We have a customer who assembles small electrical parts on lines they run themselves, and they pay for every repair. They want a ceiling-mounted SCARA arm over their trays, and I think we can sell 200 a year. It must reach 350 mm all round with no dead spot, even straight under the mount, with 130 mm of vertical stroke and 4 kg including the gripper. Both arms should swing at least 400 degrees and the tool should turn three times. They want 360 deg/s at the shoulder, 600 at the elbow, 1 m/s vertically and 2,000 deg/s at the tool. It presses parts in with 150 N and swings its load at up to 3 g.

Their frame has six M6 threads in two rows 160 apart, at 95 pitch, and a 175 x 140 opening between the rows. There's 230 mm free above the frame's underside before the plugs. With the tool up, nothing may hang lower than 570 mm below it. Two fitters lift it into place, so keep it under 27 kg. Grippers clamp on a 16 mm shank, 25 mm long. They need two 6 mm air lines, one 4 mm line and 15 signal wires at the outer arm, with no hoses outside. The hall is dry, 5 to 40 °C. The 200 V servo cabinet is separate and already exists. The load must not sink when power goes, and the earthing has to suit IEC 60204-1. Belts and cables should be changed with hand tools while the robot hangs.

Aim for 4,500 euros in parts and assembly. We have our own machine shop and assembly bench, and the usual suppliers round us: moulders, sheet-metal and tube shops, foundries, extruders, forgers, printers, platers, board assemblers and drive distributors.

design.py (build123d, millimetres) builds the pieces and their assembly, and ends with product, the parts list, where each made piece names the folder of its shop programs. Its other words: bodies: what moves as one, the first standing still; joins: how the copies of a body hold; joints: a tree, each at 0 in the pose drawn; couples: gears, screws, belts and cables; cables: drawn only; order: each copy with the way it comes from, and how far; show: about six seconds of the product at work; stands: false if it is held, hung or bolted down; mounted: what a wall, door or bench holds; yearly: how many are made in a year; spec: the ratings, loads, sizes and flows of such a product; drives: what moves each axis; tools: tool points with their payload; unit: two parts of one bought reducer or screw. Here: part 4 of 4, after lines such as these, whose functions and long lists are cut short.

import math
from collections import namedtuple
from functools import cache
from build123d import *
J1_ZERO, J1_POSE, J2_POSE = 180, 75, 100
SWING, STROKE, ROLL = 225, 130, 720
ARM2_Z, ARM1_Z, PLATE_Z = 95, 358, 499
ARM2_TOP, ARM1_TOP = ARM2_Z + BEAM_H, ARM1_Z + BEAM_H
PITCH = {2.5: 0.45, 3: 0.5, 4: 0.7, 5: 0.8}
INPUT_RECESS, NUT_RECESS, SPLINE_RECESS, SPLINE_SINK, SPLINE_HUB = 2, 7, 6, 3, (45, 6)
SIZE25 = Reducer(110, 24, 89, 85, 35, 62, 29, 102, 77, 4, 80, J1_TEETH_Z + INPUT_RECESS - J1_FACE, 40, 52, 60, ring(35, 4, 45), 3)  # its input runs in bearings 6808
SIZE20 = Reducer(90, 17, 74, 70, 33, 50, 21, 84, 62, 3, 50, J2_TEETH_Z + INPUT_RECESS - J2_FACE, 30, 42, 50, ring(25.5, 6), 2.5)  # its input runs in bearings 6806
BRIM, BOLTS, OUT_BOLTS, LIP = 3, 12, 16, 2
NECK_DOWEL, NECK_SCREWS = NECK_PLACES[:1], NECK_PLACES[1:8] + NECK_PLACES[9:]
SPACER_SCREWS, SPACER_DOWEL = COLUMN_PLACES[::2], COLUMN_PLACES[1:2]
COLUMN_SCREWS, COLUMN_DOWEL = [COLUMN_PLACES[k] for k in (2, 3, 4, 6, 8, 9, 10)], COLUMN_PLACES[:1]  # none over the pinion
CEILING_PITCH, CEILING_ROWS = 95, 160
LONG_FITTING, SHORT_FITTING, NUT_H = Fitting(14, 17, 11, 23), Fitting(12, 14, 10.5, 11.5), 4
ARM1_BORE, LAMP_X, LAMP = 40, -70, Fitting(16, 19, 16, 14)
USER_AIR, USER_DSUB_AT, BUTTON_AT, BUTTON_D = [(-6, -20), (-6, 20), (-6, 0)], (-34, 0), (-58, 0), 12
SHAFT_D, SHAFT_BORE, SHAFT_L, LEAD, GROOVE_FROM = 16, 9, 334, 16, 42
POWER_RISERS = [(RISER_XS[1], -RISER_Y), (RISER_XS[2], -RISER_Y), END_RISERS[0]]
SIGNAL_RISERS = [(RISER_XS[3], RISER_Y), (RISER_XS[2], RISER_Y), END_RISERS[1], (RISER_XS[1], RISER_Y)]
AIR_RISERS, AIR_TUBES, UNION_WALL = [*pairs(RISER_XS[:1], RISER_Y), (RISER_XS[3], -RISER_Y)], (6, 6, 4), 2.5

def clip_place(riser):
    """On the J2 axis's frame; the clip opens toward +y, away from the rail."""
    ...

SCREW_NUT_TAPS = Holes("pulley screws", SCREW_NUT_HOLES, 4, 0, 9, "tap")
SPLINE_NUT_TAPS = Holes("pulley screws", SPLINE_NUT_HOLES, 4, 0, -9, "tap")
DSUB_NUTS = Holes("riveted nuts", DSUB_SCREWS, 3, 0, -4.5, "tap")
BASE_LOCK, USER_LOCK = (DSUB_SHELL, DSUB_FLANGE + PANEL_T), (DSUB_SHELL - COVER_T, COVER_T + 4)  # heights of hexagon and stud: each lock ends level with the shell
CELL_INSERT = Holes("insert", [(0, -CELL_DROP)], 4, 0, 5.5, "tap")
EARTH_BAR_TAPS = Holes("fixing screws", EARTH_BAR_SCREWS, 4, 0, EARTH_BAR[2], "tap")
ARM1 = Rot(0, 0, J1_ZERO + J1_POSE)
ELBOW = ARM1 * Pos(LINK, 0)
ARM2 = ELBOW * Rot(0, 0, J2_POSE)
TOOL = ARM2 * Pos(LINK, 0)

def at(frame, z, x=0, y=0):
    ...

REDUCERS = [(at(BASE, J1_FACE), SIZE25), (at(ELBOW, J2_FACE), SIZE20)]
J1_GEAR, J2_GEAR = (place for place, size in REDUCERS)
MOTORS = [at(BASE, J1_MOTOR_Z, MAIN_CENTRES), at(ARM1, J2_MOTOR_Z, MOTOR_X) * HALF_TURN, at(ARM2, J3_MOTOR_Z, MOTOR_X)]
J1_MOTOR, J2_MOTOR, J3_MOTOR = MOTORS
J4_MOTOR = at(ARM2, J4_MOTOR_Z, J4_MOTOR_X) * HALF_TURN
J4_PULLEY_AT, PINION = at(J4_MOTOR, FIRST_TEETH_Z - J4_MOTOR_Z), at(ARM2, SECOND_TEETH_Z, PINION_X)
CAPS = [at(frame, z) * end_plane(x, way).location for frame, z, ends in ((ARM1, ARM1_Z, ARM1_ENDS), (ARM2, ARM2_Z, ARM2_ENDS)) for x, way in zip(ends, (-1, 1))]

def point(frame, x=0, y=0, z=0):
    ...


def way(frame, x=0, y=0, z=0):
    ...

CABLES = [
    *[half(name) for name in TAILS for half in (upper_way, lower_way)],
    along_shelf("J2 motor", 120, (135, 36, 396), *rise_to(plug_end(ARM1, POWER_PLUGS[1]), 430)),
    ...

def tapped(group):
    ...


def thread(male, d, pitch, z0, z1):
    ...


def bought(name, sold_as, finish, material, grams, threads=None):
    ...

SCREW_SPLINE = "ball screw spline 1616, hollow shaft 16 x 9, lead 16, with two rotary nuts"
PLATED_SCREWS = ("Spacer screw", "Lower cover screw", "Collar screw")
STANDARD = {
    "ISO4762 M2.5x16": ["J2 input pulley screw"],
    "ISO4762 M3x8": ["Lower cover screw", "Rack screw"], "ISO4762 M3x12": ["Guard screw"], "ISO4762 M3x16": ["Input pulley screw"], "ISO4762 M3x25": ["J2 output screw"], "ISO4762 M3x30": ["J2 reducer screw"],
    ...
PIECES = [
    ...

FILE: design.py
    bought("Screw nut", SCREW_SPLINE, "steel", "steel", 180, tapped(SCREW_NUT_TAPS)),
    bought("Screw nut bearing", SCREW_SPLINE, "steel", "steel", 185),
    bought("Spline nut", SCREW_SPLINE, "steel", "steel", 240, tapped(SPLINE_NUT_TAPS)),
    bought("Spline nut bearing", SCREW_SPLINE, "steel", "steel", 150),
    bought("Input bearing outer ring", "ball bearing 6808, 40 x 52 x 7", "steel", "steel", 19),
    bought("Input bearing inner ring", "ball bearing 6808, 40 x 52 x 7", "steel", "steel", 14),
    bought("J2 input bearing outer ring", "ball bearing 6806, 30 x 42 x 7", "steel", "steel", 15),
    bought("J2 input bearing inner ring", "ball bearing 6806, 30 x 42 x 7", "steel", "steel", 11),
    bought("Lip seal", "radial shaft seal 40 x 52 x 5, FKM", "brown rubber", "rubber FKM", 7),  # its lip runs at 11.7 m/s
    bought("J2 lip seal", "radial shaft seal 30 x 42 x 5, FKM", "brown rubber", "rubber FKM", 6),  # its lip runs at 9.4 m/s
    bought("Main belt", "timing belt HTD 300-5M-9", "black rubber", "rubber", 9),
    bought("J4 first belt", "timing belt 369-3GT-6", "black rubber", "rubber", 6),
    bought("J4 second belt", "timing belt 432-3GT-12", "black rubber", "rubber", 13),
    bought("Motor key", "parallel key DIN 6885 A 5x5x16", "steel", "steel", 3),
    bought("Idler key", "parallel key DIN 6885 A 3x3x20", "steel", "steel", 1.4),
    *[bought(name, "hardened washer ISO 7092 M4, 4.3 x 8 x 0.5", "nickel", "steel", 0.15) for name in ("Spacer washer", "Arm 2 washer")],
    bought("Earth washer", "serrated lock washer DIN 6798 A 4.3", "zinc steel", "spring steel", 0.1),
    {name: {"bought": f"circlip {size}", "finish": "blackened steel", "material": "spring steel", "grams": grams, "flexible": True}
     for name, size, grams in (("Circlip", "DIN 471 16 x 1", 0.7), ("Bush circlip", "DIN 472 45 x 1.75", 6))},
    bought("Power plug", "keyed motor plug, 6 poles, 250 V 12 A", "white plastic", "PA6", 4),
    bought("Encoder plug", "keyed encoder plug, 7 poles", "grey plastic", "PA6", 3),
    *[bought(f"Harness power {half}", f"keyed in-line {half} with latch, 6 poles, 250 V 12 A", "white plastic", "PA6", 4) for half in ("plug", "socket")],
    *[bought(f"Harness signal {half}", f"keyed in-line {half} with latch, 16 poles, 60 V 1 A", "grey plastic", "PA6", 3) for half in ("plug", "socket")],
    *[bought(f"Air union {tube}", f"straight push-in union for {tube} mm tube, 1 MPa", "black plastic", "PBT-GF30", tube / 2) for tube in (6, 4)],
    *[bought(f"Air elbow {tube}", f"plug-in push-in elbow for {tube} mm tube, 1 MPa", "black plastic", "PBT-GF30", tube / 2) for tube in (6, 4)],
    bought("Power socket", "circular flange socket MIL-DTL-5015 22-14, 19 crimp contacts, 500 V 13 A", "nickel", "aluminium", 60),
    bought("Signal socket", "circular flange socket, 24 crimp contacts, 60 V 3 A", "nickel", "zinc", 55),
    bought("Base user socket", "D-sub socket, 15 poles, 3 A", "nickel", "steel", 9),
    bought("User socket", "D-sub socket, 15 poles, 3 A, with M3 nuts and a keyed header", "nickel", "steel", 11, tapped(DSUB_NUTS)),
    bought("User plug", "keyed header plug with side outlet, 16 poles, 1 A", "white plastic", "PA6", 2),
    *[bought(f"{where} screw lock", f"D-sub screw lock M3, {height:g} high", "nickel", "brass", 1, thread(True, 3, PITCH[3], 0, -stud)) for where, (height, stud) in (("Base", BASE_LOCK), ("User", USER_LOCK))],
    *[bought(f"{where} air fitting {tube}", f"push-in bulkhead union for {tube} mm tube, M{size.thread} x 1, 1 MPa", "chrome", "brass", grams, thread(True, size.thread, 1, 0, 2 - size.barrel))
      for where, size, grams in (("Base", LONG_FITTING, 30), ("User", SHORT_FITTING, 16)) for tube in (6, 4)],
    *[bought(name, f"panel nut M{size.thread} x 1", "chrome", "brass", grams, thread(False, size.thread, 1, 0, NUT_H)) for name, size, grams in (("Base fitting nut", LONG_FITTING, 3), ("User panel nut", SHORT_FITTING, 2), ("Lamp nut", LAMP, 4))],
    bought("Brake button", "momentary push button 12 mm, 36 V 2 A", "stainless steel", "stainless steel", 8, thread(True, BUTTON_D, 1, 0, -12)),
    bought("Status lamp", "LED dome lamp, amber, 24 V 20 mA, M16 x 1", "#f2b21c plastic", "PC", 12, thread(True, LAMP.thread, 1, 0, -LAMP.barrel)),
    bought("Cell holder", "clip holder for one 3.6 V lithium AA cell, with leads and an M4 insert", "black plastic", "PP", 8, tapped(CELL_INSERT)),
    bought("Earth lug", "ring terminal M4, 1.5 mm2, angled", "brass", "copper", 1),
    bought("Arm earth lug", "ring terminal M4, 1.5 mm2", "brass", "copper", 1),
    bought("Earth bar", "brass earth terminal bar, 8 screw terminals for 0.25 to 4 mm2, two M4 fixing threads", "brass", "brass", 31, tapped(EARTH_BAR_TAPS)),
    *[bought(name, "cable tie 4.5 mm", "white plastic", "PA6", 1) for name in ("Base cable tie", "Cable tie", "Shelf tie")],
    {name: {"bought": size, **({"finish": "stainless steel"} if "ISO7380" in size else {"finish": "nickel"} if name in PLATED_SCREWS else {})} for size, names in STANDARD.items() for name in names},
]


# ================================================================ bodies, joints and order of assembly
def one(*names):
    return [f"{name}-1" for name in names]


def some(name, first, last=None):
    """Copies first to last, or the first so many."""
    return [f"{name}-{k}" for k in (range(first, last + 1) if last else range(1, first + 1))]


def nth(name, k, count=1):
    """The k-th set of so many copies."""
    return some(name, (k - 1) * count + 1, k * count)


def rotor_body(k):
    return [f"J{k} rotor-1", *nth("Motor pulley", k), *nth("Pulley flange", k, 2), *nth("Motor key", k), *nth("Pulley set screw", k)]


INPUT, SEAL = {1: "Input", 2: "J2 input"}, {1: "Lip seal", 2: "J2 lip seal"}
BRACKET_COPIES = ["Tall harness bracket-1", "Harness bracket-1", "Tall harness bracket-2", "Harness bracket-2"]
TIE_COPIES = ["Base cable tie-1", *some("Cable tie", 3)]
COUPLINGS = [[f"Harness {kind} socket-{k + 1}", f"Harness {kind} plug-{k + 1}"] for kind, risers in (("power", POWER_RISERS), ("signal", SIGNAL_RISERS)) for k in range(len(risers))]
UNIONS = [*some("Air union 6", 2), "Air union 4-1"]


def input_screws(k):
    return some(f"{INPUT[k]} pulley screw", len(REDUCERS[k - 1][1].inputs))


def input_body(k):
    return [f"J{k} wave generator-1", *some(f"{INPUT[k]} bearing inner ring", 2), f"{INPUT[k]} pulley-1", *input_screws(k)]


def motor_fixed(k):
    return [f"J{k} stator-1", f"J{k} encoder-1", f"Power plug-{k}", f"Encoder plug-{k}", *nth("Washer", k, 4)]


def harness_guide(k):
    return [BRACKET_COPIES[k - 1], TIE_COPIES[k - 1], *nth("Bracket screw", k, 2)]


BODIES = {
    "base": one("Mounting plate"),
    "J1 rotor": rotor_body(1),
    "J1 input": input_body(1),
    "arm 1": [
        *one("Arm 1", "Earth washer", "Arm earth screw", "Neck", "Neck dowel", "Neck O-ring", "J1 circular spline", "J1 cross-roller inner ring", "Top box", "Arm 1 cover", "Status lamp", "Lamp nut", "J2 input housing", "J2 housing O-ring", "J2 flexspline",
             "J2 cross-roller outer ring", "J2 cable pipe", "J2 pipe flange", "J1 pipe bush", "J2 input bearing outer ring", "J2 lip seal"),
        *some("J1 output screw", OUT_BOLTS), *some("J2 reducer screw", BOLTS), *some("Arm 1 screw", len(NECK_SCREWS)), *some("Top box screw", 4), *some("Arm 1 cover screw", 4), *some("End cap", 2), *some("End cap screw", 8),
        "Input bearing outer ring-2", "Lip seal-2", "Earth lug-2", *some("Arm 1 washer", len(NECK_SCREWS)), *nth("Post", 2, 4), *nth("Post", 5, 2), *nth("Post screw", 2, 4), *some("J2 pipe screw", 2),
        *motor_fixed(2), "Motor plate-2", *nth("Motor screw", 2, 4), *nth("Motor washer", 2, 4), "Main belt-2", *harness_guide(2), *harness_guide(3), *sum(COUPLINGS, []), *UNIONS,
        *some("Top box washer", 4), *some("Harness shelf", 2), *some("Shelf screw", 4), *some("Shelf tie", 4), "Coupling rack-1", *some("Rack washer", 2), *some("Rack screw", 2),
    ],
    "J2 rotor": rotor_body(2),
    "J2 input": input_body(2),
    "arm 2": [
        *one("Arm 2", "Column", "Elbow spacer", "Spacer O-ring", "J2 circular spline", "J2 cross-roller inner ring", "Front cover", "Rear cover", "Lower cover", "User panel", "User air fitting 4", "Brake button",
             "User socket", "User plug", "J3 brake", "J4 brake", "J4 motor plate", "J4 first belt", "J4 second belt", "Pinion holder", "Pinion bridge", "Screw nut bearing", "Spline nut bearing", "Belt guard", "J2 pipe bush", "Arm earth lug"),
        *some("Spacer washer", len(SPACER_SCREWS)), *some("Arm 2 washer", len(COLUMN_SCREWS)), *some("Guard screw", 2),
        *some("Guard washer", 2), *some("Cover washer", 8), *some("Lower cover washer", 3), *some("Air elbow 6", 2), "Air elbow 4-1", "Bush circlip-1",
        *some("J2 output screw", OUT_BOLTS), *some("Spacer screw", 6), *some("Arm 2 screw", len(COLUMN_SCREWS)), *some("Cover screw", 8), *some("Lower cover screw", 3), *some("User panel screw", 6), *some("User air fitting 6", 2),
        *some("User panel nut", 4), *some("User screw lock", 2), *some("Column dowel", 2), "Earth washer-2", "Arm earth screw-2", *nth("End cap", 2, 2), *nth("End cap screw", 2, 8), "J2 input bearing outer ring-2", "J2 lip seal-2",
        *motor_fixed(3), *motor_fixed(4), "Motor plate-3", *nth("Motor screw", 3, 4), *nth("Motor washer", 3, 4), *some("J4 motor screw", 4), *some("Plate screw", 8), "Main belt-3", *harness_guide(4),
        *some("Pinion bearing outer ring", 2), *some("Bridge dowel", 2), *some("Bridge screw", 2), *some("Holder screw", 2), *some("Washer", 17, 18), *some("Nut flange screw", 12),
    ],
    "J3 rotor": rotor_body(3),
    "screw nut": [*one("Screw nut", "Screw nut pulley", "Upper bumper"), *some("Nut pulley screw", 6)],
    "J4 rotor": [*one("J4 rotor", "J4 motor pulley", "J4 set screw"), *some("Pinion flange", 2)],
    "pinion": [*one("Pinion shaft", "Pinion pulley", "Idler pulley", "Idler key"), "Pinion flange-3", *some("Pinion bearing inner ring", 2)],
    "spline nut": [*one("Spline nut", "Spline nut pulley", "Lower bumper"), *nth("Nut pulley screw", 2, 6)],
    "shaft": [*one("Tool shaft", "Circlip"), *some("Stop collar", 2), *some("Collar screw", 2)],
}
BEARING_SEATS = {1: one("J1 input housing", "Neck"), 2: one("J2 input housing", "Elbow spacer")}
JOINS = [
    *[[f"{piece}-{n}", seat, how] for k in (1, 2) for n, seat in enumerate(BEARING_SEATS[k], 1) for piece, how in ((f"{INPUT[k]} bearing outer ring", "glue"), (SEAL[k], "press"))],
    *[[copy, f"J{k} wave generator-1", "press"] for k in (1, 2) for copy in some(f"{INPUT[k]} bearing inner ring", 2)],
    *[[copy, f"Motor pulley-{k}", "press"] for k in (1, 2, 3) for copy in nth("Pulley flange", k, 2)],
    *[[copy, "J4 motor pulley-1", "glue"] for copy in some("Pinion flange", 2)], ["Pinion flange-3", "Pinion pulley-1", "glue"],
    *[[copy, "Pinion shaft-1", "glue"] for copy in one("Pinion pulley", "Idler pulley")],  # retaining compound; the key carries the torque
    *[[copy, "Pinion shaft-1", "press"] for copy in some("Pinion bearing inner ring", 2)],
    ["Neck dowel-1", "Neck-1", "press"], *[[copy, "Column-1", "press"] for copy in some("Column dowel", 2)],
    ["User plug-1", "User socket-1", "press"], *[[*pair, "press"] for pair in COUPLINGS],
    *[[copy, "Coupling rack-1", "snap"] for copy in [plug_copy for socket, plug_copy in COUPLINGS] + UNIONS],
    *[[f"Air elbow {size}", f"User air fitting {size}", "press"] for size in ("6-1", "6-2", "4-1")],
    ["Pinion bearing outer ring-1", "Pinion holder-1", "glue"], ["Bush circlip-1", "Elbow spacer-1", "snap"],
    *[[copy, "Pinion holder-1", "press"] for copy in some("Bridge dowel", 2)],
    *[[f"{plug_name} plug-{k}", f"J{k} {part}-1", "press"] for k in (1, 2, 3, 4) for plug_name, part in (("Power", "stator"), ("Encoder", "encoder"))],
    *[[f"J{k} cable pipe-1", f"J{k} pipe flange-1", "glue"] for k in (1, 2)], *[[f"J{k} pipe bush-1", BEARING_SEATS[k][1], "press"] for k in (1, 2)],
    *[[tie, bracket, "tie"] for tie, bracket in zip(TIE_COPIES, BRACKET_COPIES)], *[[tie, f"Harness shelf-{k}", "tie"] for k in (1, 2) for tie in nth("Shelf tie", k, 2)],
    *[[copy, "Connector panel-1", "press"] for copy in some("Standoff", 4)],
    *[[copy, "Tool shaft-1", "clamp"] for copy in some("Stop collar", 2)],
    ["Upper bumper-1", "Screw nut-1", "glue"], ["Lower bumper-1", "Spline nut-1", "glue"], ["Circlip-1", "Tool shaft-1", "snap"], ["Encoder cell-1", "Cell holder-1", "clamp"],
]
ABOVE, BELOW = [0, 0, 1], [0, 0, -1]


def hinge(name, on, moves, place, **more):
    return {"name": name, "type": "hinge", "on": on, "moves": moves, "at": point(place), "axis": ABOVE, **more}


def put(copies, side=None, travel=60):
    copies = [copies] if isinstance(copies, str) else copies
    return {"put": copies, "from": side, "travel": travel} if side else {"put": copies}


def laid(copy, how="wound"):
    return {"put": [copy], "in_place": how}


def group(name, steps, side, travel):
    return [{"group": name, "steps": steps}, put("@" + name, side, travel)]


def bearing(kind, k):
    return [f"{kind} bearing outer ring-{k}", f"{kind} bearing inner ring-{k}"]


def output_seat(k, oring_copy):
    return [put(BEARING_SEATS[k][1]), put(f"{SEAL[k]}-2", BELOW, 50), put(f"J{k} pipe bush-1", BELOW, 25), *[put("Bush circlip-1", BELOW, 10)] * (k == 2), put(oring_copy, ABOVE, 10)]


def reducer_steps(k):
    """Both bearings are pressed onto the wave generator by their inner rings; the housings then slide over them."""
    return [
        put(one(*[f"J{k} {part}" for part in ("flexspline", "cross-roller outer ring", "cross-roller inner ring", "circular spline", "wave generator")])),
        put(bearing(INPUT[k], 1), ABOVE, 35), put(bearing(INPUT[k], 2), BELOW, 20),
        *group(f"J{k} input end", [put(BEARING_SEATS[k][0]), put(f"{SEAL[k]}-1", ABOVE, 15), put(f"J{k} housing O-ring-1", BELOW, 10)], ABOVE, 35),
    ]


def flanged_pulley(name, wheel, flanges):
    return group(name, [put(wheel), *[put(flange, side, 15) for flange, side in zip(flanges, (BELOW, ABOVE))]], BELOW, 30)


def motor_steps(k):
    return [
        put(one(f"J{k} stator", f"J{k} rotor", f"J{k} encoder", *["J3 brake"] * (k == 3))), put(f"Motor plate-{k}", BELOW, 35), put(nth("Motor washer", k, 4), ABOVE, 120), put(nth("Motor screw", k, 4), ABOVE, 120),
        put(f"Motor key-{k}", way(MOTORS[k - 1], 1), 15), *flanged_pulley(f"J{k} motor pulley", f"Motor pulley-{k}", nth("Pulley flange", k, 2)), put(f"Pulley set screw-{k}", way(MOTORS[k - 1], -1), 30),
        put([f"Power plug-{k}", f"Encoder plug-{k}"], BELOW, 8),
    ]


def bracket_steps(k, side=ABOVE):
    return [put(BRACKET_COPIES[k - 1], side, 160), put(nth("Bracket screw", k, 2), side, 160)]


def input_pulley_steps(k):
    return [put(f"{INPUT[k]} pulley-1", ABOVE, 70), put(input_screws(k), ABOVE, 70)]


def belt_drive_steps(k):
    return [
        put(nth("Post", k, 4) + (some("Long post", 2) if k == 1 else nth("Post", 5, 2)), ABOVE, 190),
        *group(f"J{k} motor", motor_steps(k), ABOVE, 190), laid(f"Main belt-{k}"), put(nth("Washer", k, 4), ABOVE, 160), put(nth("Post screw", k, 4), ABOVE, 200),
        *group(f"J{k} pipe", [put(f"J{k} pipe flange-1"), put(f"J{k} cable pipe-1", BELOW, 10), *bracket_steps(2 * k - 1)], ABOVE, 270), put(some(f"J{k} pipe screw", 2), ABOVE, 200),
    ]


def earth_steps(k, lug):
    return [put(f"Earth washer-{k}", BELOW, 65), put(lug, BELOW, 65), put(f"Arm earth screw-{k}", BELOW, 70)]


def washered(name, count, side, travel):
    return [put(some(f"{name} {part}", count), side, travel) for part in ("washer", "screw")]


def shelf_steps(k):
    return [put(f"Harness shelf-{k}", way(ARM1, 1), 200), put(nth("Shelf screw", k, 2), ABOVE, 70)]


def coupling_steps():
    """Plugs and unions snap sideways into their clips; each socket then comes down onto its plug."""
    plugs = [put(plug_copy, way(ELBOW * clip_place(riser), y=1), 12) for (socket, plug_copy), riser in zip(COUPLINGS, POWER_RISERS + SIGNAL_RISERS)]
    unions = [put(union, way(ELBOW * clip_place(riser), y=1), 12) for union, riser in zip(UNIONS, AIR_RISERS)]
    return [*plugs, *unions, put([socket for socket, plug_copy in COUPLINGS], ABOVE, 20)]


def cap_steps(k):
    return [put(f"End cap-{k}", way(CAPS[k - 1], z=1), 20), put(nth("End cap screw", k, 4), way(CAPS[k - 1], z=1), 20)]


def collar_steps(k, side):
    return [put(f"Stop collar-{k}", side, 45), put(f"Collar screw-{k}", way(TOOL, y=1), 25)]


# In service, the top box lifts off with J1 at mid-range; front and rear covers lift off with the elbow square and the shaft down, tilted 4 and 7 degrees away from the column.
# The connector panel and the user panel come away on their service loops, still connected. The J1 belt passes over the connector panel, and the J2 belt over the harness's ends,
# once they are unplugged and the rack is off; the J3 and J4 belts need the tool shaft out. For the J4 belts the user panel is unplugged and the guard taken out; the pinion's holder is unscrewed,
# slid 57 back, turned a quarter and lowered through the panel's window
FRONT = [0, -1, 0]
ARM2_STEPS = [
    put("Arm 2-1"),
    *group("spline nut", [put(one("Spline nut", "Spline nut bearing")), put("Lower bumper-1", BELOW, 15)], BELOW, 30), put(nth("Nut flange screw", 2, 6), BELOW, 50),
    {"put": ["Spline nut pulley-1"], "path": [[0, 0, SPLINE_RECESS + SPLINE_HUB[1] + 1], way(ARM2, 100)]}, put(nth("Nut pulley screw", 2, 6), ABOVE, 60),
    *group("pinion holder", [
        put("Pinion holder-1"), put(some("Bridge dowel", 2), ABOVE, 15),
        *group("pinion", [
            put("Pinion shaft-1"), put("Idler key-1", way(ARM2, 1), 10), *group("pinion pulley", [put("Pinion pulley-1"), put("Pinion flange-3", BELOW, 15)], ABOVE, 40),
            put("Idler pulley-1", ABOVE, 25), put(bearing("Pinion", 1), BELOW, 12), put(bearing("Pinion", 2), ABOVE, 12),
        ], ABOVE, 45),
        put("Pinion bridge-1", ABOVE, 15), put(some("Bridge screw", 2), ABOVE, 20),
    ], way(ARM2, -1), 210),
    laid("J4 second belt-1"), put(some("Washer", 17, 18), BELOW, 15), put(some("Holder screw", 2), BELOW, 25), *earth_steps(2, "Arm earth lug-1"),
    *group("J4 motor", [
        put(one("J4 stator", "J4 rotor", "J4 brake", "J4 encoder")), put("J4 motor plate-1", BELOW, 30), put(some("J4 motor screw", 4), ABOVE, 110),
        *flanged_pulley("J4 motor pulley", "J4 motor pulley-1", some("Pinion flange", 2)), put("J4 set screw-1", way(J4_MOTOR, -1), 20), put(["Power plug-4", "Encoder plug-4"], BELOW, 8),
    ], BELOW, 165),
    laid("J4 first belt-1"), put(nth("Washer", 4, 4), BELOW, 60), put(nth("Plate screw", 2, 4), BELOW, 70), put("Belt guard-1", BELOW, 60), *washered("Guard", 2, BELOW, 65),
    *group("J3 motor", motor_steps(3), ABOVE, 40), laid("Main belt-3"),
    *group("screw nut", [put(one("Screw nut", "Screw nut bearing")), put("Screw nut pulley-1", BELOW, 15), put(some("Nut pulley screw", 6), BELOW, 25), put("Upper bumper-1", ABOVE, 15)], ABOVE, 35),
    # the nuts come on their maker's dummy sleeves, which the shaft pushes out
    put(some("Nut flange screw", 6), ABOVE, 50), put("Tool shaft-1", BELOW, 300), *collar_steps(2, ABOVE), put("Circlip-1", ABOVE, 10),
    # the lower harness is laid in, plugged to both motors and tied while its bracket stands free
    put(nth("Washer", 3, 4), ABOVE, 110), put(some("Plate screw", 4), ABOVE, 120), *bracket_steps(4), laid(TIE_COPIES[3], "tied"),
    put("Front cover-1", ABOVE, 200), put("Rear cover-1", ABOVE, 100), *washered("Cover", 8, ABOVE, 20),
    put("Lower cover-1", BELOW, 100), *washered("Lower cover", 3, BELOW, 30), *collar_steps(1, BELOW),
]
ARMS_STEPS = [
    put("Arm 1-1"), *group("elbow", reducer_steps(2), BELOW, 20), put(some("J2 reducer screw", BOLTS), BELOW, 40),
    # the upper harness is laid on the shelves and tied through the arm's top window before the J2 drive goes in
    *shelf_steps(1), *shelf_steps(2), *[laid(tie, "tied") for tie in some("Shelf tie", 4)], *input_pulley_steps(2), *belt_drive_steps(2), put("Coupling rack-1", ABOVE, 100), *washered("Rack", 2, ABOVE, 100),
    *bracket_steps(2, BELOW), *earth_steps(1, "Earth lug-2"), put("Status lamp-1", BELOW, 20), {"put": ["Lamp nut-1"], "path": [[0, 0, 10], way(ARM1, -50)]},
    *group("column", [
        put("Column-1"), put("Column dowel-1", BELOW, 15), put("Column dowel-2", ABOVE, 15), *group("spacer", output_seat(2, "Spacer O-ring-1"), ABOVE, 15),
        put(some("Spacer washer", len(SPACER_SCREWS)), ABOVE, 40), put(some("Spacer screw", len(SPACER_SCREWS)), ABOVE, 60),
    ], BELOW, 60),
    put(some("J2 output screw", OUT_BOLTS), BELOW, 180),
    # as arm 2 rises, the lower harness goes up the J2 pipe, its small plugs one after another and the bare tubes last; it is tied, and coupled to the upper harness, which lies in arm 1
    *group("arm 2", ARM2_STEPS, BELOW, 35), put(some("Arm 2 washer", len(COLUMN_SCREWS)), BELOW, 70), put(some("Arm 2 screw", len(COLUMN_SCREWS)), BELOW, 80),
    laid(TIE_COPIES[2], "tied"), *coupling_steps(), put("Top box-1", ABOVE, 75), *washered("Top box", 4, ABOVE, 80),
]
ORDER = [
    put("Mounting plate-1"),
    *group("shoulder", [*reducer_steps(1), *group("neck", [*output_seat(1, "Neck O-ring-1"), put("Neck dowel-1", BELOW, 15)], BELOW, 25), put(some("J1 output screw", OUT_BOLTS), BELOW, 50)], BELOW, 30),
    # the J1 drive is built and its belt tensioned on the open plate, before the housing goes over it
    put(some("J1 reducer screw", BOLTS), ABOVE, 40), put("Earth lug-1", ABOVE, 15), put("Earth washer-3", ABOVE, 15), put("Earth screw-1", ABOVE, 20), *input_pulley_steps(1), *belt_drive_steps(1),
    put("Base housing-1", ABOVE, 150), put(some("Housing screw", 4), ABOVE, 200),
    # the upper harness goes up the J1 pipe with bare crimp contacts; it is tied through arm 1's window and the housing's open top
    *group("arms", ARMS_STEPS, BELOW, 30), put(some("Arm 1 washer", len(NECK_SCREWS)), BELOW, 70), put(some("Arm 1 screw", len(NECK_SCREWS)), BELOW, 80),
    laid(TIE_COPIES[1], "tied"), laid(TIE_COPIES[0], "tied"),
    # each panel is connected while it is held clear of its opening on the service loops, which fold away as it closes
    *group("user panel", [
        put("User panel-1"), put([*some("User air fitting 6", 2), "User air fitting 4-1", "Brake button-1"], BELOW, 25), put(some("User panel nut", 4), ABOVE, 25),
        put("User socket-1", ABOVE, 15), put(some("User screw lock", 2), BELOW, 15), put("User plug-1", ABOVE, 10), put([*some("Air elbow 6", 2), "Air elbow 4-1"], ABOVE, 15),
    ], BELOW, 30),
    put(some("User panel screw", 6), BELOW, 20), put("Arm 1 cover-1", BELOW, 5), put(some("Arm 1 cover screw", 4), BELOW, 20),
    *[step for k in (1, 2, 3, 4) for step in cap_steps(k)],
    *group("connector panel", [
        put("Connector panel-1"), put(some("Standoff", 4), ABOVE, 15), put([*some("Base air fitting 6", 2), "Base air fitting 4-1"], BELOW, 30), put(some("Base fitting nut", 3), ABOVE, 30),
        put(one("Power socket", "Signal socket", "Base user socket"), ABOVE, 25), put(some("Socket screw", 8) + some("Base screw lock", 2), ABOVE, 25), put("Battery board-1", BELOW, 15), put(some("Board screw", 4), BELOW, 15),
        put("Earth bar-1", BELOW, 15), put(some("Earth washer", 4, 5), ABOVE, 15), put(some("Earth bar screw", 2), ABOVE, 20),
    ], ABOVE, 25),
    put(some("Connector panel screw", 4), ABOVE, 20),
    *group("side cover", [put("Side cover-1"), put("Cell holder-1", [0, 1, 0], 15), put("Cell holder screw-1", FRONT, 15), put("Encoder cell-1", [0, 1, 0], 20)], FRONT, 30),
    put(some("Side cover screw", 5), FRONT, 20),
]

product = {
    "name": "Ceiling-mounted SCARA robot, 350 mm reach, 4 kg",
    "yearly": 200,
    "pieces": {name: entry for piece in PIECES for name, entry in piece.items()},
    "bodies": BODIES,
    "joins": JOINS,
    "joints": [
        hinge("J1", "base", "arm 1", J1_GEAR, range=[-SWING - J1_POSE, SWING - J1_POSE]),
        hinge("J2", "arm 1", "arm 2", J2_GEAR, range=[-SWING - J2_POSE, SWING - J2_POSE]),
        hinge("J4", "arm 2", "spline nut", at(TOOL, ARM2_Z), range=[-ROLL, ROLL]),
        {"name": "J3", "type": "slide", "on": "spline nut", "moves": "shaft", "at": point(TOOL, z=ARM2_Z), "axis": ABOVE, "range": [-STROKE, 0]},
        hinge("J1 input", "base", "J1 input", J1_GEAR),
        hinge("J1 motor", "base", "J1 rotor", J1_MOTOR),
        hinge("J2 input", "arm 1", "J2 input", J2_GEAR),
        hinge("J2 motor", "arm 1", "J2 rotor", J2_MOTOR),
        hinge("screw nut", "arm 2", "screw nut", at(TOOL, ARM2_TOP)),
        hinge("J3 motor", "arm 2", "J3 rotor", J3_MOTOR),
        hinge("pinion", "arm 2", "pinion", PINION),
        hinge("J4 motor", "arm 2", "J4 rotor", J4_MOTOR),
    ],
    "couples": [
        *[{"follows": f"J{k} input", "drive": f"J{k}", "ratio": size.ratio + 1, "between": one(f"J{k} wave generator", f"J{k} circular spline"), "unit": True} for k, size in ((1, SIZE25), (2, SIZE20))],
        *[{"follows": f"J{k} motor", "drive": f"J{k} input", "between": [f"Motor pulley-{k}", f"{INPUT[k]} pulley-1"], "belt": f"Main belt-{k}"} for k in (1, 2)],
        {"follows": "screw nut", "drive": "J3", "ratio": -360 / LEAD, "between": one("Screw nut", "Tool shaft"), "unit": True},
        {"follows": "J3 motor", "drive": "screw nut", "between": ["Motor pulley-3", "Screw nut pulley-1"], "belt": "Main belt-3"},
        {"follows": "pinion", "drive": "J4", "between": one("Pinion pulley", "Spline nut pulley"), "belt": "J4 second belt-1"},
        {"follows": "J4 motor", "drive": "pinion", "between": one("J4 motor pulley", "Idler pulley"), "belt": "J4 first belt-1"},
    ],
    "drives": [  # J1 and J2 are rated by their reducers, J3 and J4 by their motors, and J4's peak is limited to 1.5 N m on its pinion; J1's reducer takes 5,600 rpm, the motors 6,000
        {"joint": "J1", "by": one("J1 stator", "J1 rotor"), "rated": 63, "peak": 137, "speed": 414},
        {"joint": "J2", "by": one("J2 stator", "J2 rotor"), "rated": 25, "peak": 56, "speed": 705},
        {"joint": "J3", "by": one("J3 stator", "J3 rotor"), "rated": 210, "peak": 630, "speed": 1100, "brake": True, "with": "J4"},
        {"joint": "J4", "by": one("J4 stator", "J4 rotor"), "rated": 3.2, "peak": 6, "speed": 2600, "brake": True},
    ],
    "tools": [{"on": "Tool shaft-1", "at": point(TOOL), "payload_kg": 4}],
    "cables": CABLES,
    "order": ORDER,
    "show": [
        {"move": {"J1": 40, "J2": -70, "J4": 30}, "seconds": 1},
        {"move": {"J3": -STROKE}, "seconds": 0.5},
        {"move": {"J3": 0}, "seconds": 0.5},
        {"move": {"J1": -120, "J2": 110, "J4": 360}, "seconds": 1.6},
        {"move": {"J1": -60, "J2": -40, "J4": -180}, "seconds": 1},
        {"move": {"J3": -STROKE, "J4": 0}, "seconds": 0.5},
        {"move": {"J3": 0}, "seconds": 0.4},
        {"move": {"J1": 0, "J2": 0}, "seconds": 0.8},
    ],
    "stands": False,
    "mounted": ["Mounting plate-1"],
    "spec": {
        "grams": 24000,
        "mates": [["Mounting plate-1", f"holes {CEILING_PITCH}"]],
        "loads": [  # pressing a part in; the payload swung at 3 g; each reducer's peak
            {"on": "Tool shaft-1", "newtons": 150, "way": ABOVE, "at": point(TOOL)},
            {"on": "Tool shaft-1", "newtons": 120, "way": FRONT, "at": point(TOOL)},
            {"joint": "J1", "newton_metres": 137},
            {"joint": "J2", "newton_metres": 56},
        ],
    },
}
